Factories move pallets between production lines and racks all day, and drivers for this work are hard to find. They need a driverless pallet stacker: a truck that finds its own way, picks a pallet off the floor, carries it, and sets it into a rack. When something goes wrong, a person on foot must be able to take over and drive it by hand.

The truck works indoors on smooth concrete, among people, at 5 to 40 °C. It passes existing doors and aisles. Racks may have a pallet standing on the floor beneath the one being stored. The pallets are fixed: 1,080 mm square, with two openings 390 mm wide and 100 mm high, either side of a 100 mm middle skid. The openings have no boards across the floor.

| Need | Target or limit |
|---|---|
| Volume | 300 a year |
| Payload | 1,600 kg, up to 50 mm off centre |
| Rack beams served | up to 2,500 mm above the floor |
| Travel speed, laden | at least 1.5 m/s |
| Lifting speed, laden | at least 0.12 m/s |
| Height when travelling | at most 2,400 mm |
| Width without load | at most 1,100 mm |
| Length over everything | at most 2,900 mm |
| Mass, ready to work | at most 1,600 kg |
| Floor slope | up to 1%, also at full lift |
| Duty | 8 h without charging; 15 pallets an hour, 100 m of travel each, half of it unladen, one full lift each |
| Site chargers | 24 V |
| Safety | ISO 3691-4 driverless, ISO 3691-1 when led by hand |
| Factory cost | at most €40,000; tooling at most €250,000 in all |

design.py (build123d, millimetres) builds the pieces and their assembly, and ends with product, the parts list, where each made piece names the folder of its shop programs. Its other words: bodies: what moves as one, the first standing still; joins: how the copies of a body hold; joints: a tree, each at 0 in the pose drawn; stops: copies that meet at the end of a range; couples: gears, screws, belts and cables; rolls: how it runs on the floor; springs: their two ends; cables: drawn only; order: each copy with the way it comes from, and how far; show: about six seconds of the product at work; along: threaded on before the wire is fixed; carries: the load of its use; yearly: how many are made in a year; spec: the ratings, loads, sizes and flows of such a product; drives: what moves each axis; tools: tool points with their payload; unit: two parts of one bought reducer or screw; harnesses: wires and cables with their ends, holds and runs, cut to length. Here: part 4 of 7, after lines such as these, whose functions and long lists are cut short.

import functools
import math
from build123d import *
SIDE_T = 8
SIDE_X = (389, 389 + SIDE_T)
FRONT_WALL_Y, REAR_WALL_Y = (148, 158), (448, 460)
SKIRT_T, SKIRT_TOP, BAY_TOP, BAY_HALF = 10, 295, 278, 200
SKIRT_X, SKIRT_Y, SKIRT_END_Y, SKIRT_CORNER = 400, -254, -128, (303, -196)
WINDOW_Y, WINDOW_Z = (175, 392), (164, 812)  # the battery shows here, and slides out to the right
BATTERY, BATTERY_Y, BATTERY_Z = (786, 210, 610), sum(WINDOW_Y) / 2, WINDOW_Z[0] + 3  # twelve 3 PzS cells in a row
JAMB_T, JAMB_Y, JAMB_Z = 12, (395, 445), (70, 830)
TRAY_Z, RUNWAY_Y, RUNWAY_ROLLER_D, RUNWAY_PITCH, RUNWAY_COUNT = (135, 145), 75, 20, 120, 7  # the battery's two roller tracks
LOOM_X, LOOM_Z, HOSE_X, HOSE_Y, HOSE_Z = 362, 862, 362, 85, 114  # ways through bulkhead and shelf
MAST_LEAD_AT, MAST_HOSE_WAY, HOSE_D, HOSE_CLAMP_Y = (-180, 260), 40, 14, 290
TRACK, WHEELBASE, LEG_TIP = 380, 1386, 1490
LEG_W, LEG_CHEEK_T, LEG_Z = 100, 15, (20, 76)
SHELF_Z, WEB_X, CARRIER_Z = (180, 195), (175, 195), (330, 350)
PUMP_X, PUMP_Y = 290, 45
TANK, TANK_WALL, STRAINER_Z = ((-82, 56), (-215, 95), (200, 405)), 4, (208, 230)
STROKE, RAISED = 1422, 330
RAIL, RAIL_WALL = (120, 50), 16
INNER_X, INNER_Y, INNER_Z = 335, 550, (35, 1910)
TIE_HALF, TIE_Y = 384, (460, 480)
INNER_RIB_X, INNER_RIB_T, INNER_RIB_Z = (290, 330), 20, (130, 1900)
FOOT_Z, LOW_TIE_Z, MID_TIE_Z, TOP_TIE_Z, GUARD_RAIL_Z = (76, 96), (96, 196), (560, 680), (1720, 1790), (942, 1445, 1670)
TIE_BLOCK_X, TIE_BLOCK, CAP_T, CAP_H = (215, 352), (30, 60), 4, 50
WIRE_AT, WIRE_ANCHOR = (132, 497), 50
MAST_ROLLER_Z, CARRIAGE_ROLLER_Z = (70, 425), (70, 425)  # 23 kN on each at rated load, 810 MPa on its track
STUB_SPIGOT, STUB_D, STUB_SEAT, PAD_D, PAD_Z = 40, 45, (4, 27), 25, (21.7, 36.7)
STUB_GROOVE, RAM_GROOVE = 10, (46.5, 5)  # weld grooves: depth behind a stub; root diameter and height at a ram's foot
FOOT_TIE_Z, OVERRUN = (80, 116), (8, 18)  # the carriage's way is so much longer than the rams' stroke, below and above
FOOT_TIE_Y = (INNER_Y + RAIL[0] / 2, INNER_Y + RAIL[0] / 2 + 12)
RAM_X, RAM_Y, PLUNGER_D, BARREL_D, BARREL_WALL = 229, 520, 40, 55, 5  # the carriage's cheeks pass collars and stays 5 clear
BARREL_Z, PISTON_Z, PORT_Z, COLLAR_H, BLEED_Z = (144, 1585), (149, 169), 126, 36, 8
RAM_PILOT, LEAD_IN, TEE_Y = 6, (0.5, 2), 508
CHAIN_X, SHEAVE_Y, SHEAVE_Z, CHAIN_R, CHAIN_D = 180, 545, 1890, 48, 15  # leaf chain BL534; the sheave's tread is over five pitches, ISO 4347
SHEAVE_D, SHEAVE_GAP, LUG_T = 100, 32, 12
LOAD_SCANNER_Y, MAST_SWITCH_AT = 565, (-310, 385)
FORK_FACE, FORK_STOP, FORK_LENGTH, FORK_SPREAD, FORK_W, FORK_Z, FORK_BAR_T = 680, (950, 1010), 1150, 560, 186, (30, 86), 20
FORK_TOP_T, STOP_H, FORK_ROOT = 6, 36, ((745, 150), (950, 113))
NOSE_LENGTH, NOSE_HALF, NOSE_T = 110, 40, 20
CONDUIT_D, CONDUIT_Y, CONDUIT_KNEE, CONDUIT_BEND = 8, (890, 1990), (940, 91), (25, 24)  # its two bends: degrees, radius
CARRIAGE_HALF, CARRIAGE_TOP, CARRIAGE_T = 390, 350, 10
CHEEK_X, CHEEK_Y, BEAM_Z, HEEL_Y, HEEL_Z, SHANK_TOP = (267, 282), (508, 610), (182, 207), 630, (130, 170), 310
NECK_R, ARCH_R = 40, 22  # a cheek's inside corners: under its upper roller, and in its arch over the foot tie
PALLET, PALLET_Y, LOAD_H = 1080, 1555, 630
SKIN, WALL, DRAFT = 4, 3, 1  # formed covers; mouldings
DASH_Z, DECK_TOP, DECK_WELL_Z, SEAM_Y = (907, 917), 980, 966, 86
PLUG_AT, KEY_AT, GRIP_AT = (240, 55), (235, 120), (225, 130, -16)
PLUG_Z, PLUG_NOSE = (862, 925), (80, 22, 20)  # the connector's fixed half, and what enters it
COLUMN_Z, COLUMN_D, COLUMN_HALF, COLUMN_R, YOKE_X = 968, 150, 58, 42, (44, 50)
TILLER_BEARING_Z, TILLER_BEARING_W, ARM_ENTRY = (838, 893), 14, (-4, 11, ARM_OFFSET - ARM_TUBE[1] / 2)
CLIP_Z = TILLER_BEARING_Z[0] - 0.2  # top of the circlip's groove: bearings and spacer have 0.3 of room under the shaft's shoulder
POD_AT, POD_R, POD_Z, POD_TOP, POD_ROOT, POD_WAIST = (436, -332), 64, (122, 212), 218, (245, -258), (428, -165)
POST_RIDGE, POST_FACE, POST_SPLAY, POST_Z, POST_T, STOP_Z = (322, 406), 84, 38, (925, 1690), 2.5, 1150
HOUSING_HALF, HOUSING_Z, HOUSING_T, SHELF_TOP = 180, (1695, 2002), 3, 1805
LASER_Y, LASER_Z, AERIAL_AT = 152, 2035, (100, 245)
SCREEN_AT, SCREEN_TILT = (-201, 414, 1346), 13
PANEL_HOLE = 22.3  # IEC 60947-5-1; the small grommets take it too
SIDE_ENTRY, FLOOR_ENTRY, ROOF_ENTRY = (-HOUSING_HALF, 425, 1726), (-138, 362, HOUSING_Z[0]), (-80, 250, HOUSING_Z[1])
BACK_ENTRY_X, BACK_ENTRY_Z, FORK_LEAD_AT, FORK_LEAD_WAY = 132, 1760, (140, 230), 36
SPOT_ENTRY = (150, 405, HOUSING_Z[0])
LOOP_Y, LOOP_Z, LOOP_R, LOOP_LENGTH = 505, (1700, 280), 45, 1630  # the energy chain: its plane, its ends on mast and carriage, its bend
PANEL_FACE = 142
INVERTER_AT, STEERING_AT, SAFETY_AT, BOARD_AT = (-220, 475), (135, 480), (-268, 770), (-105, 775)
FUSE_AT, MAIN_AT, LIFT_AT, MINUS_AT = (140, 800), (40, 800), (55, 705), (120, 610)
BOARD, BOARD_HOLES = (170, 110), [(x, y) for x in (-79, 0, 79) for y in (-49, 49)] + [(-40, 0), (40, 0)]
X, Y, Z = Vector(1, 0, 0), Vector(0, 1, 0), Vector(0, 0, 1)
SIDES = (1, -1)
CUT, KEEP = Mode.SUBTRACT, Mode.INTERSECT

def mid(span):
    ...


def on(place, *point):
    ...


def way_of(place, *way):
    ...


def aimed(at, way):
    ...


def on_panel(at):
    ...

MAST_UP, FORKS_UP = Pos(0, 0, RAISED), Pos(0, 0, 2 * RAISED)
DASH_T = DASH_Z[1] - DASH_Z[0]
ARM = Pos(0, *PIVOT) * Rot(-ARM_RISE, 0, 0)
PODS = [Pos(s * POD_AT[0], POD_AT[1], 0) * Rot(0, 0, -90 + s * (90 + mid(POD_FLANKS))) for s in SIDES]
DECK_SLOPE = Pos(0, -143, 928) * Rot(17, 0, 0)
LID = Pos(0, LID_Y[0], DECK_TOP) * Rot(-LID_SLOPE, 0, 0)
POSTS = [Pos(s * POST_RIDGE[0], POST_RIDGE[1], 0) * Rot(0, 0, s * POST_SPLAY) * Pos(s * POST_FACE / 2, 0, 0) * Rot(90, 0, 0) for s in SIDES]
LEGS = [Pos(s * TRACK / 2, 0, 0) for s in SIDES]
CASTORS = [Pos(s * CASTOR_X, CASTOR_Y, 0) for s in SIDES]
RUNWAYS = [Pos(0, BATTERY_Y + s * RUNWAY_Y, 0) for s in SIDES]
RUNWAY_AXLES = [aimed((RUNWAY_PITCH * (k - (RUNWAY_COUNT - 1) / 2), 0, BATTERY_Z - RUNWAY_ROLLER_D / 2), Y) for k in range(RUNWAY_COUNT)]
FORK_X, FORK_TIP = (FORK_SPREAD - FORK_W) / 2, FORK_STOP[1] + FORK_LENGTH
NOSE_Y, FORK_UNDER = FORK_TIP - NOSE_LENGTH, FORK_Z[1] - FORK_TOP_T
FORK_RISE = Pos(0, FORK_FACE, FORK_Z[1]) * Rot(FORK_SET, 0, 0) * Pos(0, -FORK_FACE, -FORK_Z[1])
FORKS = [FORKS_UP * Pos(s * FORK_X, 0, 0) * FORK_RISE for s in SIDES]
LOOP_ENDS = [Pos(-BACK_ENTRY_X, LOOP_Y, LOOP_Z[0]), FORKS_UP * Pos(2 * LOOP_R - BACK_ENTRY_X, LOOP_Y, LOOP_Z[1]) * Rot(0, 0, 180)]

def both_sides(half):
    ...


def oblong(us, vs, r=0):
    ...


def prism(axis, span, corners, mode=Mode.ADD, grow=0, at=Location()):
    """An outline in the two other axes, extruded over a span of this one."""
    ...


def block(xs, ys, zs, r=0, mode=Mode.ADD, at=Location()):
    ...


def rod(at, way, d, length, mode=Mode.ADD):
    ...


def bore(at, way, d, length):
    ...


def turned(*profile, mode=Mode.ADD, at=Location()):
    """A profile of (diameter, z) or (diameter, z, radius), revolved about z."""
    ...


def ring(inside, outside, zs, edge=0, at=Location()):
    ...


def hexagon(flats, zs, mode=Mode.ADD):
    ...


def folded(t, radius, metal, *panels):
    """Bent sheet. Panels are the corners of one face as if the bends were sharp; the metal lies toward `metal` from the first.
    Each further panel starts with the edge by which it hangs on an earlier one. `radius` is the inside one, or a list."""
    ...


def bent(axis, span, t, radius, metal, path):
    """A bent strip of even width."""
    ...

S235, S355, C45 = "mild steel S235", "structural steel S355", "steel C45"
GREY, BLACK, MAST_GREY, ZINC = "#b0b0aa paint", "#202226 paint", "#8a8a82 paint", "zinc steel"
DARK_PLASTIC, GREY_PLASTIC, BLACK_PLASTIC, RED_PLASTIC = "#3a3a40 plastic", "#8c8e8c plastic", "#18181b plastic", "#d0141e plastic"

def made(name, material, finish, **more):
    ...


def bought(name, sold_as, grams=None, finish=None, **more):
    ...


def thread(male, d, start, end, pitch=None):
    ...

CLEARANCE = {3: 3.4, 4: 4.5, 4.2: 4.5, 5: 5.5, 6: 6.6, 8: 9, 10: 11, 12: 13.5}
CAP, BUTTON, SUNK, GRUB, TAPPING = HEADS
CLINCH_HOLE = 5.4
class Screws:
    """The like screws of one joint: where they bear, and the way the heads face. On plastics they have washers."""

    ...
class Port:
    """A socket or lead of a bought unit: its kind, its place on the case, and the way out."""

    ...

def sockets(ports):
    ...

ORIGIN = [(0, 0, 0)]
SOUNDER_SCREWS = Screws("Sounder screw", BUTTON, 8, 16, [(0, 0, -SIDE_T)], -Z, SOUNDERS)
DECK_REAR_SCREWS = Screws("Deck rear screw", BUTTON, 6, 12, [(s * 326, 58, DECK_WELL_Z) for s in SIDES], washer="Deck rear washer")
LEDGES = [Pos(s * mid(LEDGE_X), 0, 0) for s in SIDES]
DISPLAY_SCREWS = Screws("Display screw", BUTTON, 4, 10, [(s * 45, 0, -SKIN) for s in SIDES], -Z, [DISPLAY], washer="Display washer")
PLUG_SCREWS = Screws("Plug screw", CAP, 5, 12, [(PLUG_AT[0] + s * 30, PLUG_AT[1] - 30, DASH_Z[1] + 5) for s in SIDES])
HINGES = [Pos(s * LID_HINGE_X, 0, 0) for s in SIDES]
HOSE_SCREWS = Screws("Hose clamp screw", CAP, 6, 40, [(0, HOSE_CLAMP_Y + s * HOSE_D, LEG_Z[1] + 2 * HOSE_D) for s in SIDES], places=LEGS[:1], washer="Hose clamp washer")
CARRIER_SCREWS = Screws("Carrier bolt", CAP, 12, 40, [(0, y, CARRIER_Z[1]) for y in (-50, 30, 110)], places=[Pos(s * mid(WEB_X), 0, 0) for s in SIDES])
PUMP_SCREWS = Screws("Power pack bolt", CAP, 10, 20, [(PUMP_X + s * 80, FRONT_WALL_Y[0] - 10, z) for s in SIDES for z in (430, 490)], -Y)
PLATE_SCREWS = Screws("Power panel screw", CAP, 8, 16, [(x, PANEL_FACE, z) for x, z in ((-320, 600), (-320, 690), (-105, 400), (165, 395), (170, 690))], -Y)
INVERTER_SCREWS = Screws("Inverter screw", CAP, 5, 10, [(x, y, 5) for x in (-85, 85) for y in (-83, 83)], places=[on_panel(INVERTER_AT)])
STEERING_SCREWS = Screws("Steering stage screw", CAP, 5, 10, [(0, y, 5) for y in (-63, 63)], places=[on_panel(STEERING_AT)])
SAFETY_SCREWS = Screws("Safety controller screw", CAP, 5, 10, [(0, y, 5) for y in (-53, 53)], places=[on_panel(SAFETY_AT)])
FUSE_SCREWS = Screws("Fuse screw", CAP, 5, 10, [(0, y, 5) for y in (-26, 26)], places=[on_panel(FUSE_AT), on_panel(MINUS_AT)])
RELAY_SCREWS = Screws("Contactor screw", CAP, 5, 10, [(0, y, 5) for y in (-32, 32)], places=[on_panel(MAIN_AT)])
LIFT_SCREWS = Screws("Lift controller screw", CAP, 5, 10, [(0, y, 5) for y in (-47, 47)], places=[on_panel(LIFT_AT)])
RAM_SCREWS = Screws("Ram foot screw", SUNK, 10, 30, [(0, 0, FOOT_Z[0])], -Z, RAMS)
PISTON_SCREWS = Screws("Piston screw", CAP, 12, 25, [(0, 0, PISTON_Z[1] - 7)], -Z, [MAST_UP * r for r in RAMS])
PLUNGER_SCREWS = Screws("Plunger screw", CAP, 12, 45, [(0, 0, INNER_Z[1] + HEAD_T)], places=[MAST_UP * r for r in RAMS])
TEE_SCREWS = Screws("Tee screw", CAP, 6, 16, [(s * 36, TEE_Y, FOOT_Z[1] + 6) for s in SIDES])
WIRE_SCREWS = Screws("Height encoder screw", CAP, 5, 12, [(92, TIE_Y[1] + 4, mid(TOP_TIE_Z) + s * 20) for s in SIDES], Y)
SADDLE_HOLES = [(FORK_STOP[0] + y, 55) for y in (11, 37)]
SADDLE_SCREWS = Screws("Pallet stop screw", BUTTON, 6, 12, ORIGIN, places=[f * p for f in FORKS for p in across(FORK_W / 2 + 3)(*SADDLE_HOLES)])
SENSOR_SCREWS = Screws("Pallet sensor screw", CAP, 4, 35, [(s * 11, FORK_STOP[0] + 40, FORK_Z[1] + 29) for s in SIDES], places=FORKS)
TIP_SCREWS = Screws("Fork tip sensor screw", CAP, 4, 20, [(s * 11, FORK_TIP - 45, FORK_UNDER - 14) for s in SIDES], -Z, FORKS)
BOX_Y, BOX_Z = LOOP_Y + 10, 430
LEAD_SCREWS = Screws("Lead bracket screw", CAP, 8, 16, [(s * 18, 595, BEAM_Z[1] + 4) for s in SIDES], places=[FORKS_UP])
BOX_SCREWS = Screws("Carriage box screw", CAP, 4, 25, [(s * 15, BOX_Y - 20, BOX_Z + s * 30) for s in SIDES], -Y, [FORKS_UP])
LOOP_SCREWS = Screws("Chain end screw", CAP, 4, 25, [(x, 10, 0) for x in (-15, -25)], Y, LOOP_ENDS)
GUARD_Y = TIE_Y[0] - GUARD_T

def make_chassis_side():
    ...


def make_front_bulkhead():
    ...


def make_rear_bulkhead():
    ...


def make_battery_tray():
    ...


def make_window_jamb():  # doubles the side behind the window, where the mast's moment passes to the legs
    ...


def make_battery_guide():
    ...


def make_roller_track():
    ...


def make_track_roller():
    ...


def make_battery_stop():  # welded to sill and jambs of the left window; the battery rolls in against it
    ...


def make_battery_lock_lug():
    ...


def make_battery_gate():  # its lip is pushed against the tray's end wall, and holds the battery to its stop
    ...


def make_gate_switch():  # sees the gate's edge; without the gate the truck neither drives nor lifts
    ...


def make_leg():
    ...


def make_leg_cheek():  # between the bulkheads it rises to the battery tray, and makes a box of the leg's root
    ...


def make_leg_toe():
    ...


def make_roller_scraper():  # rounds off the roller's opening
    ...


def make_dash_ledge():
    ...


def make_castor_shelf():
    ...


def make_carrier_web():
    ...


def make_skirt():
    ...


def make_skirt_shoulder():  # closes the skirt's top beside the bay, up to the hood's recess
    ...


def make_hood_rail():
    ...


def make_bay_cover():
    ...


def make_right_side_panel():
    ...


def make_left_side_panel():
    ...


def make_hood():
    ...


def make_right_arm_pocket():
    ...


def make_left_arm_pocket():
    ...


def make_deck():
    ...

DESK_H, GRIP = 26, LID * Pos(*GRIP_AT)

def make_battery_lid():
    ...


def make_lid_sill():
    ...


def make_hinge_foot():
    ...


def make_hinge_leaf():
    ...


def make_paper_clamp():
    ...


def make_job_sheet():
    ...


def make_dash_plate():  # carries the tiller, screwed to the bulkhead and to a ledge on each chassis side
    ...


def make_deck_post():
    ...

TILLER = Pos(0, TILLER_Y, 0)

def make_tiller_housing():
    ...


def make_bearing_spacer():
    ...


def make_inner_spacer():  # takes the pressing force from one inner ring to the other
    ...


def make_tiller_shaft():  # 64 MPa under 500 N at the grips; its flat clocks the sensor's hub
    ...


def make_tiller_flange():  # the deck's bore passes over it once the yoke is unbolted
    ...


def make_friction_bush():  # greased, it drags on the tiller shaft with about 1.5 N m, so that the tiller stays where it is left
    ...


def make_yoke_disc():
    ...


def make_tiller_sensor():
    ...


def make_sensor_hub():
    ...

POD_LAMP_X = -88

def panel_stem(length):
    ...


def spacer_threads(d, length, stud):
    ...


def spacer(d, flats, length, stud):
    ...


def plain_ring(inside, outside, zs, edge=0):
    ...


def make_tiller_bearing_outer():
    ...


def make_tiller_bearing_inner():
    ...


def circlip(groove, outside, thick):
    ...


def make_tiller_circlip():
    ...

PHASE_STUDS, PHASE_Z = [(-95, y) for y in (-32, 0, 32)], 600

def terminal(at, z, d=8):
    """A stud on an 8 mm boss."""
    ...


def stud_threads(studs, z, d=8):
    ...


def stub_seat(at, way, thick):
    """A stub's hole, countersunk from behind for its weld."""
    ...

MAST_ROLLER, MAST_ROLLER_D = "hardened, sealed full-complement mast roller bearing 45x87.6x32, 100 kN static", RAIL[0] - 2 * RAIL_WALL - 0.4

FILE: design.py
@bought("Mast roller", MAST_ROLLER, 680, "steel", material="bearing steel 100Cr6")
def make_mast_roller():
    with BuildPart() as part:
        turned((62.05, 3.5), (MAST_ROLLER_D, 3.5, 1), (MAST_ROLLER_D, 35.5, 1), (62.05, 35.5), (62.05, 24.05), (70.05, 24.05), (70.05, 11.95), (62.05, 11.95))
    return part.part


@bought("Mast roller hub", MAST_ROLLER, 330, "steel", material="bearing steel 100Cr6")
def make_mast_roller_hub():
    start, stop = STUB_SEAT
    with BuildPart() as part:
        turned((STUB_D, start), (62, start), (62, 12), (70, 12), (70, 24), (62, 24), (62, stop), (STUB_D, stop))
    return part.part


@bought("Roller circlip", "retaining clip DIN 471 45x1.75", 8, "blackened steel", material="spring steel", flexible=True)
def make_roller_circlip():
    return circlip(42.5, 52, 1.75)


@made("Chain sheave", C45, "blackened steel")
def make_chain_sheave():
    tread, rim = 2 * CHAIN_R - CHAIN_D, SHEAVE_D
    with BuildPart() as part:
        turned((28, -15.5), (rim - 1, -15.5), (rim, -15), (rim, -11), (tread, -11), (tread, 11), (rim, 11), (rim, 15), (rim - 1, 15.5), (29, 15.5), (28, 15))
    return part.part


@bought("Sheave bush", "wrapped PTFE-lined bush 25x28x30", 28, "bronze")
def make_sheave_bush():
    return plain_ring(25.02, 28.06, (-15, 15))


@made("Sheave pin", C45, "steel")
def make_sheave_pin():
    half = SHEAVE_GAP / 2 + LUG_T
    return plain_ring(0, 24.97, (-half, half), 1)


@bought("Chain anchor", "leaf chain anchor bolt M16 for BL534, with pin", 210, ZINC, threads=[thread(True, 16, (0, 0, -2), (0, 0, -85))])
def make_chain_anchor():
    with BuildPart() as part:
        prism("x", (-13, 13), [(-12, 0), (12, 0), (12, 40, 10), (-12, 40, 10)])
        turned((0, -85), (14, -85), (16, -84), (16, 0), (0, 0))
        block((-9.5, 9.5), (-12, 12), (14, 40), mode=CUT)
        rod((-14, 0, 28), X, 8, 28)
    return part.part


def nut(d, flats, high):
    with BuildPart() as part:
        hexagon(flats, (0, high))
        turned((d, 0), (flats, 0), (1.2 * flats, 0.13 * high), (1.2 * flats, 0.87 * high), (flats, high), (d, high), mode=KEEP)
    return part.part


@bought("Anchor nut", "ISO4032 M16")
def make_anchor_nut():
    return nut(16, 24, 14.8)


# ---------------------------------------------------------------- rams and hydraulics

GLAND_Z = BARREL_Z[1] + COLLAR_H


@made("Ram foot", S355, BLACK)
def make_ram_foot():  # its bevel and the barrel's end make the groove of the pressure weld: 4 deep, 45 MPa at 180 bar
    root, high = RAM_GROOVE
    with BuildPart() as part:
        turned((0, FOOT_Z[1]), (BARREL_D - 3, FOOT_Z[1]), (BARREL_D - 1, FOOT_Z[1] + 1), (BARREL_D - 1, BARREL_Z[0] - high), (root, BARREL_Z[0]),
               (44.7, BARREL_Z[0]), (44.7, PISTON_Z[0] - 1), (42.7, PISTON_Z[0]), (0, PISTON_Z[0]))
        RAM_SCREWS.tap()
        bore((27, 0, PORT_Z), -X, 14, 15)  # port M14x1.5, DIN 3852 form Z
        bore((27, 0, PORT_Z), -X, 12.5, 33)
        bore((0, 0, PISTON_Z[0]), -Z, 9, PISTON_Z[0] - PORT_Z)
    return part.part


@made("Ram barrel", S355, BLACK)
def make_ram_barrel():
    return plain_ring(BARREL_D - 2 * BARREL_WALL, BARREL_D, BARREL_Z)


@made("Ram collar", S355, BLACK, threads=[thread(False, 50, (0, 0, COLLAR_H - 5), (0, 0, COLLAR_H - 24), 1.5)])
def make_ram_collar():  # its socket centres it on the barrel; air gathers in the plain bore under the gland, where the bleed port opens
    top, socket = COLLAR_H, BARREL_D + 0.1
    with BuildPart() as part:
        turned((socket + 1, -RAM_PILOT), (64, -RAM_PILOT), (66, 1 - RAM_PILOT), (66, top - 1), (64, top), (52, top), (51, top - 0.5), (51, top - 5), (50, top - 5),
               (50, top - 24), (51, top - 24), (51, 0), (socket, 0), (socket, 0.5 - RAM_PILOT))
        bore((33, 0, BLEED_Z), -X, 6, 10)
    return part.part


@made("Ram gland", "cast iron", "blackened steel", threads=[thread(True, 50, (0, 0, -4), (0, 0, -24), 1.5)])
def make_ram_gland():
    guide = PLUNGER_D + 0.08
    with BuildPart() as part:
        turned((guide, -23.5), (guide + 1, -24), (48, -24), (50, -23), (50, -4), (47.8, -4), (47.8, 0), (66, 0), (66, 25), (64, 26), (48, 26), (48, 21), (guide, 21),
               (guide, 15), (48, 15), (48, 8), (guide, 8))
        for s in SIDES:  # for a pin spanner
            bore((s * 28.5, 0, 26), -Z, 4.2, 5)
    return part.part


@bought("Gland ring", "O-ring 47x2, NBR 90", 1, "black rubber", material="rubber NBR")
def make_gland_ring():
    with BuildPart() as part:
        with Locations((0, 0, -2)):
            Torus(24.7, 1)
    return part.part


@bought("Rod seal", "polyurethane rod seal 40x48x6.3", 5, "#2a6ad0 plastic", material="TPU")
def make_rod_seal():  # a U-cup, its lips as they stand before fitting
    with BuildPart() as part:
        turned((PLUNGER_D, 15), (PLUNGER_D, 13), (PLUNGER_D - 0.8, 9.5), (PLUNGER_D - 0.8, 8.7), (43, 8.7), (44, 9.6), (45, 8.7), (48.6, 8.7), (48.6, 9.5), (48, 13), (48, 15))
    return part.part


@bought("Rod wiper", "metal-cased rod wiper 40x48x5", 6, "black rubber", material="TPU")
def make_rod_wiper():
    with BuildPart() as part:
        turned((PLUNGER_D, 21), (48.1, 21), (48.1, 26), (44, 26), (41, 29), (PLUNGER_D - 0.6, 29))
    return part.part


@made("Plunger", "hardened shaft steel", "chrome")
def make_plunger():
    top = INNER_Z[1]
    with BuildPart() as part:  # the flat cone at its top leads it through seal and wiper
        turned((0, PISTON_Z[1]), (PLUNGER_D, PISTON_Z[1]), (PLUNGER_D, top - LEAD_IN[1]), (PLUNGER_D - 2 * LEAD_IN[0], top), (0, top))
        PISTON_SCREWS.tap()
        PLUNGER_SCREWS.tap()
    return part.part


@made("Stop piston", "cast iron", "cast iron")
def make_stop_piston():  # its skirt centres it on the plunger; unsealed, oil passes round it
    (low, top), seat = PISTON_Z, PLUNGER_D + 0.04
    with BuildPart() as part:
        turned((20, low), (42.6, low), (44.6, low + 1), (44.6, top + RAM_PILOT), (seat + 0.6, top + RAM_PILOT), (seat, top + RAM_PILOT - 0.3), (seat, top),
               (13.5, top), (13.5, top - 7), (20, top - 7))
    return part.part


@bought("Burst valve", "hose-burst valve, taper thread M14x1.5, 250 bar", 60, ZINC, threads=[thread(True, 14, (0, 0, 0), (0, 0, -10), 1.5)])
def make_burst_valve():
    with BuildPart() as part:
        hexagon(17, (0, 18))
        rod((0, 0, -10), Z, 14, 38)
        bore((0, 0, -10), Z, 7, 38)
    return part.part


@bought("Bleed valve", "air bleed valve, taper thread M6, 250 bar", 6, ZINC, threads=[thread(True, 6, (0, 0, 0), (0, 0, -7))])
def make_bleed_valve():
    with BuildPart() as part:
        hexagon(9, (0, 7))
        turned((0, -7), (6, -7), (6, 7), (4, 8), (5, 12), (0, 13))
    return part.part


@bought("Hydraulic tee", "hydraulic tee block with flow limiter, 250 bar", 600, ZINC)
def make_hydraulic_tee():
    with BuildPart() as part:
        block((-26, 26), (TEE_Y - 14, TEE_Y + 14), (FOOT_Z[1], PORT_Z + 16))
        block((-44, 44), (TEE_Y - 14, TEE_Y + 14), (FOOT_Z[1], FOOT_Z[1] + 6))
        bore((-26, TEE_Y, PORT_Z), X, 7, 52)
        bore((0, TEE_Y, PORT_Z), -Y, 6, 14)
        TEE_SCREWS.clear()
    return part.part


POWER_PACK = "hydraulic power unit 24 V 3.2 kW, gear pump 11 l/min 180 bar, with strainer, check, relief and proportional lowering valves, and pressure sensor"
PUMP, PUMP_TOP, PUMP_STUDS = Pos(PUMP_X, PUMP_Y, 0), 690, [(-36, 25), (-36, -25)]
GEAR_PUMP_SCREWS = Screws("Gear pump bolt", CAP, 8, 75, [(PUMP_X, PUMP_Y + s * 22, 345) for s in SIDES], -Z)
TANK_SCREWS = Screws("Tank screw", BUTTON, 5, 16, ORIGIN, places=[PUMP * Rot(0, 0, a) * aimed((44, 0, 416), X) for a in (30, 150, 270)])
OIL_PORT, VALVE_PORT = Port("fitting", (HOSE_X, PUMP_Y - 35, 438), -Z), Port("Deutsch 2", (PUMP_X - 25, PUMP_Y - 95, 479), Z, X)
PRESSURE_PORT = Port("Deutsch 3", (PUMP_X + 25, PUMP_Y - 95, 472), Z, X)


@bought("Valve block", POWER_PACK, 4500, "aluminium",
        threads=GEAR_PUMP_SCREWS.threads(62) + [thread(False, 5, on(place, 0, 0, -6), on(place, 0, 0, -17)) for place in TANK_SCREWS.places])
def make_valve_block():
    with BuildPart() as part:
        block((PUMP_X - 58, PUMP_X + 58), (PUMP_Y - 60, FRONT_WALL_Y[0] - 5), (425, 495), 3)
        block((PUMP_X - 92, PUMP_X + 92), (FRONT_WALL_Y[0] - 10, FRONT_WALL_Y[0]), (415, 505))
        ring(0, 75.8, (407, 427), 1, PUMP)  # spigot for the tank
        GEAR_PUMP_SCREWS.tap()
        for place in TANK_SCREWS.places:
            TANK_SCREWS.tap(place)
        rod((PUMP_X - 25, PUMP_Y - 60, 460), -Y, 38, 50)  # coil of the lowering valve
        rod((PUMP_X + 25, PUMP_Y - 60, 460), -Y, 24, 50)  # pressure sensor, which weighs the load
        rod((PUMP_X + 58, OIL_PORT.at.Y, 460), X, 22, 26)  # elbow of the pressure port
        rod(OIL_PORT.at, Z, 16, 22)
        VALVE_PORT.draw()
        PRESSURE_PORT.draw()
        PUMP_SCREWS.clear()
    return part.part


@bought("Pump motor", POWER_PACK, 11500, "black paint", threads=stud_threads(PUMP_STUDS, PUMP_TOP + 8))
def make_pump_motor():
    with BuildPart() as part:
        turned((0, 495), (112, 495), (112, 510), (126, 510), (126, PUMP_TOP, 6), (0, PUMP_TOP))
        for stud in PUMP_STUDS:
            terminal(stud, PUMP_TOP)
    return part.part


@bought("Oil tank", POWER_PACK, 6500, "#e6e2d0 plastic")
def make_oil_tank():  # 7.4 l, filled with 6.2; the rams draw 3.6 l and leave the strainer 45 under oil
    top = TANK[2][1]
    with BuildPart() as part:
        block(*TANK, 18)
        rod((0, 0, top - 10), Z, 88, 30)
        turned((0, -2), (30, -2), (30, 8), (42, 8), (42, 24, 3), (0, 24), at=Pos(-15, -170, top))  # filler with breather and dipstick
        block(*[(a + TANK_WALL, b - TANK_WALL) for a, b in TANK], 18 - TANK_WALL, CUT)
        bore((0, 0, top - 14), Z, 76, 34)
        for place in TANK_SCREWS.places:
            TANK_SCREWS.clear(PUMP.inverse() * place)
    return part.part


@bought("Gear pump", POWER_PACK, 1300, "aluminium", threads=[thread(True, 16, (0, 0, STRAINER_Z[1]), (0, 0, STRAINER_Z[1] - 12), 1.5)])
def make_gear_pump():  # with its suction pipe
    with BuildPart() as part:
        prism("z", (345, 407), oblong((-25, 25), (-32, 32), 20))
        rod((0, 0, 345), -Z, 16, 357 - STRAINER_Z[1])
        GEAR_PUMP_SCREWS.clear(PUMP.inverse())
    return part.part


@bought("Suction strainer", POWER_PACK, 70, ZINC, threads=[thread(False, 16, (0, 0, STRAINER_Z[1]), (0, 0, STRAINER_Z[1] - 12), 1.5)])
def make_suction_strainer():  # flat, on the tank's floor
    with BuildPart() as part:
        ring(0, 70, STRAINER_Z, 3)
        bore((0, 0, STRAINER_Z[1]), -Z, 16, 12)
    return part.part


@bought("Tank pad", "self-adhesive rubber pad 100x60x5", 40, "black rubber", material="rubber NBR")
def make_tank_pad():  # bears the tank's overhang
    with BuildPart() as part:
        block((-50, 50), (-100, -40), (SHELF_Z[1], TANK[2][0]))
    return part.part


@bought("Hose clamp", "hinged hose clamp 14, polypropylene", 30, "#2c6a3a plastic", material="PP")
def make_hose_clamp():
    with BuildPart() as part:
        block((-15, 15), (HOSE_CLAMP_Y - 22, HOSE_CLAMP_Y + 22), (LEG_Z[1], LEG_Z[1] + 2 * HOSE_D))
        bore((-15, HOSE_CLAMP_Y, LEG_Z[1] + HOSE_D), X, HOSE_D, 30)
        HOSE_SCREWS.clear()
    return part.part


# ---------------------------------------------------------------- carriage and forks


@made("Carriage plate", S355, MAST_GREY)
def make_carriage_plate():
    edge = INNER_Y + RAIL[0] / 2 + 4
    with BuildPart() as part:
        bent("x", (-CARRIAGE_HALF, CARRIAGE_HALF), CARRIAGE_T, 25, -Y, [(FORK_FACE, FORK_Z[0]), (FORK_FACE, CARRIAGE_TOP), (edge, CARRIAGE_TOP)])
        for s in SIDES:  # the legs pass here
            half = FORK_W / 2 - FORK_BAR_T
            block((s * FORK_X - half, s * FORK_X + half), (FORK_FACE - CARRIAGE_T, FORK_FACE), (0, FORK_UNDER), mode=CUT)
            bore((s * FORK_LEAD_AT[0], FORK_FACE, FORK_LEAD_AT[1]), -Y, FORK_LEAD_WAY, CARRIAGE_T)
        for s in SIDES:  # and the inner mast's ribs here
            prism("z", (CARRIAGE_TOP - CARRIAGE_T, CARRIAGE_TOP), oblong((s * (INNER_RIB_X[0] - 6), s * (INNER_RIB_X[1] + 6)), (INNER_Y, edge + INNER_RIB_T), 3), CUT)
    return part.part


@made("Carriage cheek", "structural steel S690QL", BLACK)
def make_carriage_cheek():  # 446 MPa in its inside corners under proof load
    back, top, thick = FORK_FACE - CARRIAGE_T, INNER_Z[1] - STROKE - OVERRUN[1], CHEEK_X[1] - CHEEK_X[0]
    (front, neck), low, notch = CHEEK_Y, CARRIAGE_ROLLER_Z[0] - 42, FOOT_TIE_Z[1] + OVERRUN[0]
    arch = FOOT_TIE_Y[0] - ARCH_R, FOOT_TIE_Y[1] + ARCH_R  # flat between its corners, where it stops on the foot tie
    with BuildPart() as part:
        prism("x", (-thick / 2, thick / 2), [(front, low, 15), (arch[0], low, 15), (arch[0], notch, ARCH_R), (arch[1], notch, ARCH_R), (arch[1], 60), (back, 60), (back, SHANK_TOP),
                                             (neck, SHANK_TOP, NECK_R), (neck, top), (front, top, 15)])
        for z in CARRIAGE_ROLLER_Z:
            stub_seat((-thick / 2, INNER_Y, z), X, thick)
    return part.part


@made("Anchor beam", S355, MAST_GREY)
def make_anchor_beam():
    with BuildPart() as part:
        block((-CHEEK_X[0], CHEEK_X[0]), (570, FORK_FACE - CARRIAGE_T), BEAM_Z)
        for s in SIDES:
            bore((s * CHAIN_X, SHEAVE_Y + CHAIN_R, BEAM_Z[0]), Z, 16.5, 25)
        LEAD_SCREWS.tap()
    return part.part


@made("Heel beam", S355, MAST_GREY)
def make_heel_beam():  # takes the thrust of the fork heels
    with BuildPart() as part:
        block((-CHEEK_X[0], CHEEK_X[0]), (HEEL_Y, FORK_FACE - CARRIAGE_T), HEEL_Z)
    return part.part


@made("Lead bracket", S235, BLACK)
def make_lead_bracket():
    with BuildPart() as part:
        bent("x", (-34, 34), 4, 4, Z, [(620, BEAM_Z[1]), (BOX_Y, BEAM_Z[1]), (BOX_Y, BOX_Z + 42)])
        LEAD_SCREWS.clear()
        BOX_SCREWS.tap()
        LOOP_SCREWS.tap(FORKS_UP.inverse() * LOOP_ENDS[1])
    return part.part


@made("Fork bar", S355, MAST_GREY)
def make_fork_bar():  # deepest at its root, up to the pallet stop; the blade is cut with the fork's set
    low, top = FORK_Z
    risen = lambda y, z, *radius: (*tuple(on(FORK_RISE, 0, y, z))[1:], *radius)
    blade = [(NOSE_Y - 300, low), (NOSE_Y, FORK_UNDER - NOSE_T), (NOSE_Y, top), (FORK_STOP[1] - 8, top, 30), (*FORK_ROOT[1], 60), (*FORK_ROOT[0], 40)]
    with BuildPart() as part:
        prism("x", (-FORK_BAR_T / 2, FORK_BAR_T / 2), [(FORK_FACE, low), *[risen(*c) for c in blade], (FORK_FACE + 20, SHANK_TOP), (FORK_FACE, SHANK_TOP)])
        for hole in SADDLE_HOLES:
            bore((-FORK_BAR_T / 2, *risen(*hole)), X, SADDLE_SCREWS.d, FORK_BAR_T)
    return part.part


@made("Fork top", S355, MAST_GREY)
def make_fork_top():
    half, span = FORK_W / 2 - FORK_BAR_T, (FORK_UNDER, FORK_Z[1])
    with BuildPart() as part:
        prism("z", span, both_sides([(half, FORK_FACE), (half, NOSE_Y), (FORK_W / 2, NOSE_Y), (NOSE_HALF, FORK_TIP, 25)]))
        prism("z", span, oblong((-56, 56), (WHEELBASE - 45, WHEELBASE + 45), 10), CUT)  # over the load roller
        for s in SIDES:  # the conduit dips through the inboard one
            prism("z", span, oblong((s * half - 10, s * half + 10), (CONDUIT_KNEE[0] - 15, CONDUIT_KNEE[0] + 52), 4), CUT)
        for p in SENSOR_SCREWS.points + TIP_SCREWS.points:
            bore((p.X, p.Y, FORK_UNDER), Z, SENSOR_SCREWS.d, FORK_TOP_T)
    return part.part


@made("Fork nose", S355, MAST_GREY)
def make_fork_nose():  # carries a bar's flank on along the taper, so that the fork leads into a pallet that stands 50 aside
    half, length = FORK_W / 2, NOSE_LENGTH - 20
    inward = (half - NOSE_HALF) * length / NOSE_LENGTH
    with BuildPart() as part:
        prism("z", (-NOSE_T / 2, NOSE_T / 2), [(half - FORK_BAR_T - 4, NOSE_Y), (half, NOSE_Y), (half - inward, NOSE_Y + length), (half - inward - FORK_BAR_T - 4, NOSE_Y + length)])
    return part.part


def conduit_path():
    """Its corners (y, z): it starts on the fork, and dips under the top plate."""
    (knee, high), low = CONDUIT_KNEE, FORK_UNDER - CONDUIT_D / 2
    return [(CONDUIT_Y[0], high), (knee, high), (knee + (high - low) / math.tan(math.radians(CONDUIT_BEND[0])), low), (CONDUIT_Y[1], low)]


@made("Fork conduit", S235, MAST_GREY)
def make_fork_conduit():  # shields the tip sensor's lead from the leg
    with BuildPart() as part:
        with BuildLine(Plane.YZ) as path:
            FilletPolyline(*conduit_path(), radius=CONDUIT_BEND[1])
        with BuildSketch(Plane(path.line @ 0, z_dir=path.line % 0)):
            Circle(CONDUIT_D / 2)
            Circle(CONDUIT_D / 2 - 1, mode=CUT)
        sweep(path=path.line)
    return part.part


@made("Pallet stop", S235, "#e0281e paint")
def make_pallet_stop():  # the pallet meets its two turned-down faces, and the sensor looks out between them
    half, top, (back, face), tab = FORK_W / 2, FORK_Z[1] + STOP_H, (FORK_STOP[0], FORK_STOP[1] - 3), (20, 72)
    edge = face - 9
    with BuildPart() as part:
        folded(3, [8, 8, 3, 3], Z, both_sides([(half, back, top), (half, edge, top), (tab[1], edge, top), (tab[1], face, top), (tab[0], face, top), (tab[0], edge, top)]),
               *[[(s * half, back, top), (s * half, edge, top), (s * half, edge, 40), (s * half, back, 40)] for s in SIDES],
               *[[(s * tab[0], face, top), (s * tab[1], face, top), (s * tab[1], face, FORK_Z[1] + 2), (s * tab[0], face, FORK_Z[1] + 2)] for s in SIDES])
        for hole in SADDLE_HOLES:
            bore((-FORK_W, *hole), X, CLEARANCE[6], 2 * FORK_W)
    return part.part


PALLET_PORT, TIP_LEAD = Port("M8 3", (0, FORK_STOP[0] + 15, FORK_Z[1] + 10), -Y), Port("lead", (0, FORK_TIP - 65, FORK_UNDER - 7), -Y)
BOX_PORTS = {"bus": Port("M12 5", (-12, LOOP_Y, BOX_Z - 40), -Z),
             **{f"{name} {k}": Port("M8 3", (s * 25, LOOP_Y, BOX_Z + z), X * s) for k, s in zip((1, 2), SIDES) for name, z in (("pallet", -12), ("tip", 12))}}


@bought("Pallet sensor", "photoelectric pallet switch, 24 V, M8", 55, "#2060b0 plastic")
def make_pallet_sensor():  # with the forks down its beam is 108 above the floor, on the pallet's cross board
    face = FORK_STOP[1] - 5
    with BuildPart() as part:
        block((-17, 17), (PALLET_PORT.at.Y, face), (FORK_Z[1], FORK_Z[1] + 29), 1)
        bore((0, face, FORK_Z[1] + 22), -Y, 10, 1)
        PALLET_PORT.draw()
        SENSOR_SCREWS.clear()
    return part.part


@bought("Fork tip sensor", "photoelectric obstacle switch with background suppression, range 400, 24 V, with lead", 40, BLACK_PLASTIC)
def make_fork_tip_sensor():
    face = FORK_TIP - 25
    with BuildPart() as part:
        block((-17, 17), (TIP_LEAD.at.Y, face), (FORK_UNDER - 14, FORK_UNDER), 1)
        bore((0, face, TIP_LEAD.at.Z), -Y, 10, 1)
        TIP_SCREWS.clear()
    return part.part


@bought("Carriage box", "CAN input box with four M8 sockets, 24 V", 200, BLACK_PLASTIC)
def make_carriage_box():
    with BuildPart() as part:
        block((-25, 25), (BOX_Y - 20, BOX_Y), (BOX_Z - 40, BOX_Z + 40), 2)
        sockets(BOX_PORTS)
        BOX_SCREWS.clear()
    return part.part


@bought("Height encoder", "absolute draw-wire encoder 2 m, CAN, 24 V", 550, "aluminium")
def make_height_encoder():
    z = mid(TOP_TIE_Z)
    with BuildPart() as part:
        block((84, 114), (TIE_Y[1], TIE_Y[1] + 4), (z - 28, z + 28))
        block((100, 158), (TIE_Y[1], TIE_Y[1] + 55), (z - 32, z + 32), 3)
        rod((*WIRE_AT, z + 32), Z, 12, 14)
        WIRE_SCREWS.clear()
    return part.part


@bought("Pallet", "wooden pallet 1080x1080", 20000, "pine", material="pine", prop=True)
def make_pallet():  # 100 high openings, as EN 13698
    half = PALLET / 2
    with BuildPart() as part:
        for a in (50 - half, 0, half - 50):
            block((a - 50, a + 50), (-half, half), (-100, -78))
            block((-half, half), (a - 50, a + 50), (0, 19))
            for b in (50 - half, 0, half - 50):
                block((a - 48, a + 48), (b - 48, b + 48), (-78, 0))
        for k in range(7):
            x = (k - 3) * (PALLET - 120) / 6
            block((x - 60, x + 60), (-half, half), (19, 38))
    return part.part


@bought("Carton stack", "stack of seven cartons 530x530x90", 140000, "#b8966a paint", material="card", prop=True)
def make_carton_stack():
    with BuildPart() as part:
        block((-262, 262), (-262, 262), (0, LOAD_H))
        for k in range(7):
            block((-265, 265), (-265, 265), (k * LOAD_H / 7 + 1.5, (k + 1) * LOAD_H / 7 - 1.5))
    return part.part


# ---------------------------------------------------------------- electrics

POLES, POLE_Z = [(260, 325), (195, 325)], BATTERY_Z + BATTERY[2] + 10


@bought("Battery", "lead-acid traction battery 24 V 345 Ah, 3 PzS, in a steel tray for side exchange", 290000, "#57534c paint", threads=stud_threads(POLES, POLE_Z, 10))
def make_battery():
    (wide, deep, high), top = BATTERY, BATTERY_Z + BATTERY[2]
    with BuildPart() as part:
        block((-wide / 2, wide / 2), (BATTERY_Y - deep / 2, BATTERY_Y + deep / 2), (BATTERY_Z, top), 8)
        with Locations((0, BATTERY_Y, top + 4)):
            with GridLocations(65, 0, 12, 1):
                Cylinder(14, 8)  # filler caps
        for pole in POLES:
            rod((*pole, top), Z, 28, POLE_Z - 8 - top)
            terminal(pole, POLE_Z - 8, 10)
    return part.part


@bought("Pole cap", "push-on insulating cap for M10 battery poles with 50 mm2 lugs", 14, "black rubber", material="rubber EPDM")
def make_pole_cap():  # grips the stud's end, and hoods nut and lug
    with BuildPart() as part:
        turned((0, -8), (33, -8), (33, 18.5, 3), (0, 18.5))
        block((-15, 15), (-44, 0), (-2, 18.5))
        bore((0, 0, -8), Z, 29, 20)
        block((-13, 13), (-44, -8), (-2, 16.5), mode=CUT)
        bore((0, 0, 0), Z, 9.7, 16)
    return part.part


def plug_nose(play):
    (x, y), (wide, deep, high) = PLUG_AT, PLUG_NOSE
    prism("z", (PLUG_Z[1] - high - play, PLUG_Z[1]), oblong((x + 4 - wide / 2, x + 4 + wide / 2), (y - deep / 2, y + deep / 2), 4), CUT if play else Mode.ADD, play)

@bought("Battery socket", "battery connector 160 A, EN 1175, truck half", 350, BLACK_PLASTIC)
def make_battery_socket():
    x, y = PLUG_AT
    with BuildPart() as part:
        block((x - 46, x + 54), (y - 18, y + 18), PLUG_Z, 4)
        block((x - 42, x + 42), (y - 38, y - 12), (DASH_Z[1], DASH_Z[1] + 5))
        plug_nose(0.05)
        PLUG_SCREWS.clear()
    return part.part


@bought("Battery plug", "battery connector 160 A, EN 1175, battery half with red emergency disconnect handle", 400, RED_PLASTIC)
def make_battery_plug():  # pulled up, it cuts all power; it stays with the battery, and goes into the charger's socket
    x, y = PLUG_AT
    with BuildPart() as part:
        block((x - 46, x + 54), (y - 18, y + 18), (PLUG_Z[1], DECK_TOP - 4), 4)
        plug_nose(0)
        block((x - 50, x + 58), (y - 20, y + 20), (DECK_TOP - 12, DECK_TOP + 20), 9)
        block((x - 34, x + 42), (y - 21, y - 8), (DECK_TOP + 2, DECK_TOP + 12), mode=CUT)
    return part.part


@bought("Display", "truck display with battery gauge, CAN, 24 V", 220, "#c4c8d0 plastic", threads=DISPLAY_SCREWS.threads(SKIN))
def make_display():
    with BuildPart() as part:
        prism("z", (0, 12), oblong((-62, 62), (-40, 40), 10))
        chamfer(part.faces().sort_by(Axis.Z)[-1].edges(), 3)
        block((-40, 40), (-16, 30), (10, 12), mode=CUT)
        for k in range(-2, 3):  # keys
            prism("z", (12, 13.5), oblong((18 * k - 7, 18 * k + 7), (-32, -22), 3))
        DISPLAY_SCREWS.tap()
    return part.part


@bought("Key switch", "key switch 22 mm, 24 V 10 A", 50, BLACK_PLASTIC, threads=panel_stem(14))
def make_key_switch():
    with BuildPart() as part:
        turned((0, -16), (22, -16), (22, 0), (34, 0), (30, 7), (0, 7))
        block((-11, 11), (-2, 2), (6, 26), 1.5)
    return part.part


@bought("Sounder", "electronic horn 24 V 3 W", 160, BLACK_PLASTIC, threads=SOUNDER_SCREWS.threads(SIDE_T))
def make_sounder():
    with BuildPart() as part:
        turned((0, 0), (30, 0), (30, 8), (66, 10), (66, 28, 4), (0, 30))
        SOUNDER_SCREWS.tap()
    return part.part


@made("Power panel", "aluminium 5052-H32", "aluminium")
def make_power_panel():
    with BuildPart() as part:
        prism("y", (PANEL_FACE, FRONT_WALL_Y[0]), oblong((-338, 190), (378, 845), 8))
        PLATE_SCREWS.clear()
        for screws in (INVERTER_SCREWS, STEERING_SCREWS, SAFETY_SCREWS, FUSE_SCREWS, RELAY_SCREWS, LIFT_SCREWS):
            for place in screws.places:
                screws.tap(place)
        for hole in BOARD_HOLES:
            bore(on(on_panel(BOARD_AT), *hole, 0), Y, 3, 6)
    return part.part


def module(wide, high, deep, screws, ports, studs=()):
    """A bought unit on the panel: a case on a 5 mm base plate, with its sockets and studs."""
    reach = max(p.Y for p in screws.points) + 7
    with BuildPart() as part:
        block((-wide / 2, wide / 2), (-reach, reach), (0, 5))
        block((-wide / 2, wide / 2), (-high / 2, high / 2), (1, deep), 3)
        for stud in studs:
            terminal(stud, deep)
        sockets(ports)
        screws.clear()
    return part.part


INVERTER_STUDS, RELAY_STUDS, FUSE_STUDS, STUD_FACE = [(38 * k, 50) for k in range(-2, 3)], [(-20, 0), (20, 0)], [(-30, 0), (30, 0)], 56
MINUS_STUDS, LIFT_STUDS = [(-30, 0), (0, 0), (30, 0)], [(-35, 10), (5, 20), (35, -10)]  # the lift controller's: plus, motor, minus
INVERTER_PORTS = {"control": Port("Micro-Fit 2x4", (75, 75, 45), Y, X), "motor": Port("Micro-Fit 2x3", (40, -45, 70), Z, X), "outlet": Port("XT60", (100, -45, 28), X, Y)}
STAGE_PORTS = {"control": Port("Micro-Fit 2x4", (-45, 30, 22), -X, Y), "supply": Port("XT60", (-45, -30, 22), -X, Y),
               "motor": Port("MR60", (15, -25, 40), Z, X), "feedback": Port("Micro-Fit 2x3", (15, 25, 40), Z, X)}
LIFT_PORTS = {"control": Port("Micro-Fit 2x4", (-60, -15, 24), -X, Y), "valve": Port("Micro-Fit 2x3", (60, -25, 30), X, Y)}
SAFETY_PORTS = {"link": Port("Micro-Fit 2x10", (42, 14, 45), Z, Y), "speed": Port("M12 8", (0, -25, 45), Z), "mast": Port("M12 4", (-45, 22, 45), Z),
                "forks": Port("M12 4", (-28, -1, 45), Z), "steering": Port("M12 8", (-48, -26, 45), Z),
                "contactor": Port("Micro-Fit 2x2", (30, 45, 25), Y, X), "brake": Port("Micro-Fit 2x1", (42, -28, 45), Z, X),
                1: Port("M12 8", (10, -45, 28), -Y), 2: Port("M12 8", (-30, -45, 28), -Y), 3: Port("M12 8", (-10, 22, 45), Z)}
COIL_PORT, TAP_PORT = Port("Micro-Fit 2x2", (-20, 24, 30), Y, X), Port("spade 6.3", (-30, 18, 20), Y, X)


@bought("Traction inverter", "AC traction inverter 24 V 250 A with CAN, two-channel safe torque off, brake driver and fused steering outlet", 2900, BLACK_PLASTIC,
        threads=stud_threads(INVERTER_STUDS, 78))
def make_traction_inverter():
    return module(200, 150, 70, INVERTER_SCREWS, INVERTER_PORTS, INVERTER_STUDS)


@bought("Steering stage", "steering controller 24 V 40 A with CAN and two-channel safe torque off", 600, BLACK_PLASTIC)
def make_steering_stage():
    return module(90, 110, 40, STEERING_SCREWS, STAGE_PORTS)


@bought("Lift controller", "pump motor chopper 24 V 250 A with proportional valve driver, pressure input, CAN and two-channel safe torque off", 900, BLACK_PLASTIC,
        threads=stud_threads(LIFT_STUDS, STUD_FACE))
def make_lift_controller():  # ramps lifting and lowering, down to a creep of 10 mm/s
    return module(120, 80, STUD_FACE - 8, LIFT_SCREWS, LIFT_PORTS, LIFT_STUDS)


@bought("Safety controller", "safety controller PL d with speed and steering angle monitors, tested two-pole outputs and force-guided brake relays, 24 V 6 W", 480, "#e8c414 plastic")
def make_safety_controller():
    return module(130, 90, 45, SAFETY_SCREWS, SAFETY_PORTS)


@bought("Contactor", "sealed DC contactor 24 V 300 A, breaks 2,000 A, with mirror contact, coil 8 W", 520, "#d8d8d4 plastic", threads=stud_threads(RELAY_STUDS, STUD_FACE))
def make_contactor():
    return module(66, 48, STUD_FACE - 8, RELAY_SCREWS, {"coil": COIL_PORT}, RELAY_STUDS)


@bought("Main fuse", "strip fuse 160 A in a holder, with a 10 A fused tap", 140, BLACK_PLASTIC, threads=stud_threads(FUSE_STUDS, STUD_FACE))
def make_main_fuse():
    return module(86, 36, STUD_FACE - 8, FUSE_SCREWS, {"tap": TAP_PORT}, FUSE_STUDS)


@bought("Minus rail", "insulated busbar 250 A with three M8 studs and a tap", 180, BLACK_PLASTIC, threads=stud_threads(MINUS_STUDS, STUD_FACE))
def make_minus_rail():
    return module(86, 36, STUD_FACE - 8, FUSE_SCREWS, {"tap": TAP_PORT}, MINUS_STUDS)


def busbar(length):
    with BuildPart() as part:
        prism("z", (0, 3), oblong((-12, length + 12), (-11, 11), 4))
        for x in (0, length):
            bore((x, 0, 0), Z, 8.5, 3)
    return part.part


@made("Fuse link bar", "copper", "copper")
def make_fuse_link_bar():
    return busbar(FUSE_AT[0] + FUSE_STUDS[0][0] - MAIN_AT[0] - RELAY_STUDS[1][0])


@made("Contactor link bar", "copper", "copper")
def make_contactor_link_bar():  # from the contactor to the lift controller, and from that to the minus rail
    return busbar(MAIN_AT[1] - LIFT_AT[1] - LIFT_STUDS[0][1])


@bought("Terminal nut", "ISO4032 M8")
def make_terminal_nut():
    return nut(8, 13, 6.8)


@bought("Housing nut", "ISO4032 M5")
def make_housing_nut():
    return nut(5, 8, 4.7)


@bought("Clinch nut", "CLINCH M4")
def make_clinch_nut():
    with BuildPart() as part:
        turned((4, -0.9), (CLINCH_HOLE, -0.9), (CLINCH_HOLE, 0), (7.9, 0), (7.9, 2), (4, 2))
    return part.part


@bought("Pole nut", "ISO4032 M10")
def make_pole_nut():
    return nut(10, 16, 8.4)


@bought("Tie mount", "self-adhesive cable tie mount 19x19", 1, BLACK_PLASTIC, material="PA6")
def make_tie_mount():
    with BuildPart() as part:
        block((-9.5, 9.5), (-9.5, 9.5), (0, 1.5))
        block((-5, 5), (-3, 3), (1.5, 5))
        block((-2.6, 2.6), (-3, 3), (1.5, 3.5), mode=CUT)
    return part.part


def grommet(hole, wall, inside):
    lip = hole + 3
    with BuildPart() as part:
        turned((inside, -2), (lip, -2, 1), (lip, 0), (hole, 0), (hole, wall), (lip, wall), (lip, wall + 2, 1), (inside, wall + 2))
    return part.part


@bought("Bulkhead grommet", "rubber grommet 36x10, bore 28", 8, "black rubber", material="rubber EPDM")
def make_bulkhead_grommet():
    return grommet(36, 10, 28)


@bought("Hose grommet", "rubber grommet 24x15, bore 18", 6, "black rubber", material="rubber EPDM")
def make_hose_grommet():
    return grommet(24, 15, 18)


@bought("Rear grommet", "rubber grommet 36x12, bore 28", 9, "black rubber", material="rubber EPDM")
def make_rear_grommet():
    return grommet(36, 12, 28)


@bought("Mast hose grommet", "rubber grommet 40x32, bore 32", 22, "black rubber", material="rubber EPDM")
def make_mast_hose_grommet():  # through rear bulkhead and low tie
    return grommet(MAST_HOSE_WAY, TIE_Y[1] - REAR_WALL_Y[0], 32)


@bought("Tie grommet", "rubber grommet 20x20, bore 16", 4, "black rubber", material="rubber EPDM")
def make_tie_grommet():
    return grommet(20, 20, 16)


@bought("Cable grommet", "split rubber grommet 22x3, for cables of 4 to 7", 4, "black rubber", material="rubber EPDM")
def make_cable_grommet():
    return grommet(PANEL_HOLE, 3, 6.5)


@made("Interface board", "FR4", "#1f6b3a plastic")
def make_interface_board():
    with BuildPart() as part:
        block((-BOARD[0] / 2, BOARD[0] / 2), (-BOARD[1] / 2, BOARD[1] / 2), (0, 1.6))
        for hole in BOARD_HOLES:
            bore((*hole, 0), Z, 3.2, 1.6)
    return part.part


@bought("Board spacer", "hex spacer M3x10, male-female", 2, "brass", threads=spacer_threads(3, 10, 5))
def make_board_spacer():
    return spacer(3, 5.5, 10, 5)


# ---------------------------------------------------------------- assembly

HERE = Location()
DESK = LID * Pos(-15, 52, DESK_H)
KEY = DECK_SLOPE * Pos(*KEY_AT, 0)
STOPS = [post * Pos(0, STOP_Z, 0) for post in POSTS]
POD_LAMPS = [pod * Pos(POD_LAMP_X, 0, POD_TOP) for pod in PODS]
AERIAL = Pos(*AERIAL_AT, HOUSING_Z[1] + HOUSING_T)
PANEL_NUTS = [place * Pos(0, 0, -t) for place, t in zip([*POD_LAMPS, *STOPS, KEY, AERIAL], (6, 6, POST_T, POST_T, SKIN, HOUSING_T))]
MAIN, CHOPPER, FUSE, MINUS = [[on_panel(at) * Pos(*stud, STUD_FACE) for stud in studs]
                              for at, studs in ((MAIN_AT, RELAY_STUDS), (LIFT_AT, LIFT_STUDS), (FUSE_AT, FUSE_STUDS), (MINUS_AT, MINUS_STUDS))]
for studs in (CHOPPER, MINUS):
    studs[0] *= Pos(0, 0, 3)  # its lug lies on a link bar
INVERTER = [on_panel(INVERTER_AT) * Pos(*stud, 78) for stud in INVERTER_STUDS]
PHASES = [Pos(*stud, PHASE_Z) for stud in PHASE_STUDS]
PUMP_POLES = [PUMP * Pos(*stud, PUMP_TOP + 8) for stud in PUMP_STUDS]
BATTERY_POLES = [Pos(*pole, POLE_Z) for pole in POLES]
BAR_STUDS, PANEL_STUDS, MOTOR_STUDS = MAIN + [FUSE[0], CHOPPER[2]], [FUSE[1]] + CHOPPER[:2] + MINUS + INVERTER, PHASES + PUMP_POLES
BULKHEAD_WAYS = [aimed((x, FRONT_WALL_Y[0], z), Y) for x, z in ((LOOM_X, LOOM_Z), (-LOOM_X, LOOM_Z), (HOSE_X, HOSE_Z))]
BULKHEAD_WAYS += [FORKS_UP * aimed((s * FORK_LEAD_AT[0], FORK_FACE, FORK_LEAD_AT[1]), -Y) for s in SIDES]
CONDUITS = [fork * Pos(s * (FORK_BAR_T + (CONDUIT_D - FORK_W) / 2), 0, 0) for fork, s in zip(FORKS, SIDES)]
ENTRIES = [aimed(SIDE_ENTRY, X), Pos(*FLOOR_ENTRY), Pos(*ROOF_ENTRY), ARM * Pos(*ARM_ENTRY), Pos(*SPOT_ENTRY)]


def mount(copy, at, normal, along):
    return copy, Plane(Vector(at), x_dir=along, z_dir=normal).location


HANDS = {1: "right", 2: "left"}
MOUNTS = {  # tie mounts: what each sticks on, and where
    **{name: mount("Power panel-1", (x, PANEL_FACE, z), -Y, along) for name, x, z, along in (("plus", -130, 665, X), ("minus", -110, 625, X), ("drives", -60, 575, Z))},
    **{f"skirt {k}": mount("Skirt-1", (x, SKIRT_Y + SKIRT_T, 228), Y, X) for k, x in enumerate((225, 0, -225), 1)},
    "key lead": mount("Dash plate-1", (130, -35, DASH_Z[0]), -Z, X),
    **{f"rear {k}": mount("Rear bulkhead-1", (x, REAR_WALL_Y[0], z), -Y, along) for k, (x, z, along) in enumerate(((MAST_LEAD_AT[0], 370, Z), (MAST_LEAD_AT[0], 620, Z), (-290, 822, X)), 1)},
    "foot": mount("Mast foot-1", (-134, LOAD_SCANNER_Y - 8, FOOT_Z[1]), Z, (0.9, 0.3, 0)),
    "yoke": mount("Yoke cheek-2", (-YOKE_X[0], 5, 1105), X, (0, 0.45, 0.9)),
    "brow": mount("Tie block-2", (-265, TIE_Y[0] - 18, TOP_TIE_Z[1] - TIE_BLOCK[1]), -Z, X),
    **{f"coil {k}": mount("Dash plate-1", (x, FRONT_WALL_Y[0] - DASH_T, 880), -Y, X) for k, x in enumerate((-190, -30), 1)},
    "valve block": mount("Valve block-1", (PUMP_X - 58, PUMP_Y - 20, 478), -X, Y),
    "screen": mount("Mast guard-1", (SCREEN_AT[0] + 70, GUARD_Y, GUARD_RAIL_Z[1]), -Y, Z),
}
for (k, hand), s in zip(HANDS.items(), SIDES):
    MOUNTS |= {
        **{f"{hand} dash {n}": mount("Dash plate-1", (s * x, y, DASH_Z[0]), -Z, X) for n, (x, y) in enumerate(((120, 40 - 22 * s), (305, 20)), 1)},
        **{f"{hand} bay {n}": mount(f"Chassis side-{k}", (s * SIDE_X[0], y, 850), X * -s, Y) for n, y in enumerate((230, 340), 1)},
        **{f"{hand} riser {n}": mount(f"Chassis side-{k}", (s * SIDE_X[0], 14 * s - 56, z), X * -s, Z) for n, z in enumerate((800,) if s > 0 else (340, 540), 1)},
        **{f"{hand} post {n}": mount(f"{hand.capitalize()} post-1", on(POSTS[k - 1], -22 * s, z, -POST_T), way_of(POSTS[k - 1], 0, 0, -1), Z)
           for n, z in enumerate((980, 1080, 1190, 1365, 1540) if s > 0 else (980, 1080, 1310, 1540, 1660), 1)},
        f"{hand} bracket": mount("Lead bracket-1", on(FORKS_UP, s * 20, BOX_Y + 4, 330), Y, Z),
        f"{hand} beam": mount("Anchor beam-1", on(FORKS_UP, s * (FORK_LEAD_AT[0] - 20), 615, BEAM_Z[1]), Z, (0.5 * s, 0.9, 0)),
        f"{hand} fork": mount(f"Fork top-{k}", on(FORKS[k - 1], -50 * s, 800, FORK_Z[1]), Z, Y),
    }

if __name__ == "__main__":
    assembly = Compound(children=[
        HERE * make_front_bulkhead(),  # Front bulkhead-1
        HERE * make_rear_bulkhead(),  # Rear bulkhead-1
        *[Pos(s * mid(SIDE_X), 0, 0) * make_chassis_side() for s in SIDES],  # Chassis side
        *[Pos(s * (SIDE_X[0] - JAMB_T / 2), 0, 0) * make_window_jamb() for s in SIDES],  # Window jamb
        HERE * make_battery_tray(),  # Battery tray-1
        *[Pos(0, y - 5 * s, TRAY_Z[1]) * make_battery_guide() for y, s in zip(WINDOW_Y, SIDES)],  # Battery guide
        *[runway * make_roller_track() for runway in RUNWAYS],  # Roller track
        *[runway * axle * make_track_roller() for runway in RUNWAYS for axle in RUNWAY_AXLES],  # Track roller
        HERE * make_battery_lock_lug(),  # Battery lock lug-1
        HERE * make_battery_stop(),  # Battery stop-1
        HERE * make_battery_gate(),  # Battery gate-1
        HERE * make_gate_switch(),  # Gate switch-1
        *[ledge * make_dash_ledge() for ledge in LEDGES],  # Dash ledge
        *[leg * make_leg() for leg in LEGS],  # Leg
        *[leg * Pos(s * (LEG_W + LEG_CHEEK_T) / 2, 0, 0) * make_leg_cheek() for leg in LEGS for s in SIDES],  # Leg cheek
        *[leg * make_leg_toe() for leg in LEGS],  # Leg toe
        *[leg * make_roller_scraper() for leg in LEGS],  # Roller scraper
        *[castor * flip * make_castor_shelf() for castor, flip in zip(CASTORS, (HERE, Pos(0, 0, sum(SHELF_Z)) * Rot(0, 180, 0)))],  # Castor shelf
        CASTORS[0] * make_tank_pad(),  # Tank pad-1
        LEGS[0] * make_hose_clamp(),  # Hose clamp-1
        Pos(HOSE_X, HOSE_Y, SHELF_Z[0]) * make_hose_grommet(),  # Hose grommet-1
        *[side * make_carrier_web() for side in CARRIER_SCREWS.places],  # Carrier web
        HERE * make_skirt(),  # Skirt-1
        *[Pos(0, 0, SKIRT_TOP - SKIRT_T / 2) * Rot(0, 90 - 90 * s, 0) * make_skirt_shoulder() for s in SIDES],  # Skirt shoulder
        HERE * make_hood_rail(),  # Hood rail-1
        HERE * make_bay_cover(),  # Bay cover-1
        HERE * make_right_side_panel(),  # Right side panel-1
        HERE * make_left_side_panel(),  # Left side panel-1
        HERE * make_hood(),  # Hood-1
        HERE * make_right_arm_pocket(),  # Right arm pocket-1
        HERE * make_left_arm_pocket(),  # Left arm pocket-1
        HERE * make_deck(),  # Deck-1
        HERE * make_battery_lid(),  # Battery lid-1
        HERE * make_lid_sill(),  # Lid sill-1
        *[hinge * make_hinge_foot() for hinge in HINGES],  # Hinge foot
        *[hinge * make_hinge_leaf() for hinge in HINGES],  # Hinge leaf
        DESK * make_paper_clamp(),  # Paper clamp-1
        DESK * make_job_sheet(),  # Job sheet-1
        HERE * make_dash_plate(),  # Dash plate-1
        *[Pos(p.X, p.Y, DASH_Z[1]) * make_deck_post() for p in DECK_REAR_SCREWS.points],  # Deck post
        TILLER * make_tiller_housing(),  # Tiller housing-1
        TILLER * make_bearing_spacer(),  # Bearing spacer-1
        TILLER * make_inner_spacer(),  # Inner spacer-1
        *[TILLER * Pos(0, 0, z) * make_tiller_bearing_outer() for z in TILLER_BEARING_Z],  # Tiller bearing outer
        *[TILLER * Pos(0, 0, z) * make_tiller_bearing_inner() for z in TILLER_BEARING_Z],  # Tiller bearing inner
        TILLER * Pos(0, 0, CLIP_Z - 1.5) * make_tiller_circlip(),  # Tiller circlip-1
        TILLER * make_tiller_sensor(),  # Tiller sensor-1
        TILLER * make_sensor_hub(),  # Sensor hub-1
        TILLER * make_tiller_shaft(),  # Tiller shaft-1
        TILLER * make_tiller_flange(),  # Tiller flange-1
        TILLER * make_friction_bush(),  # Friction bush-1
        TILLER * make_yoke_disc(),  # Yoke disc-1
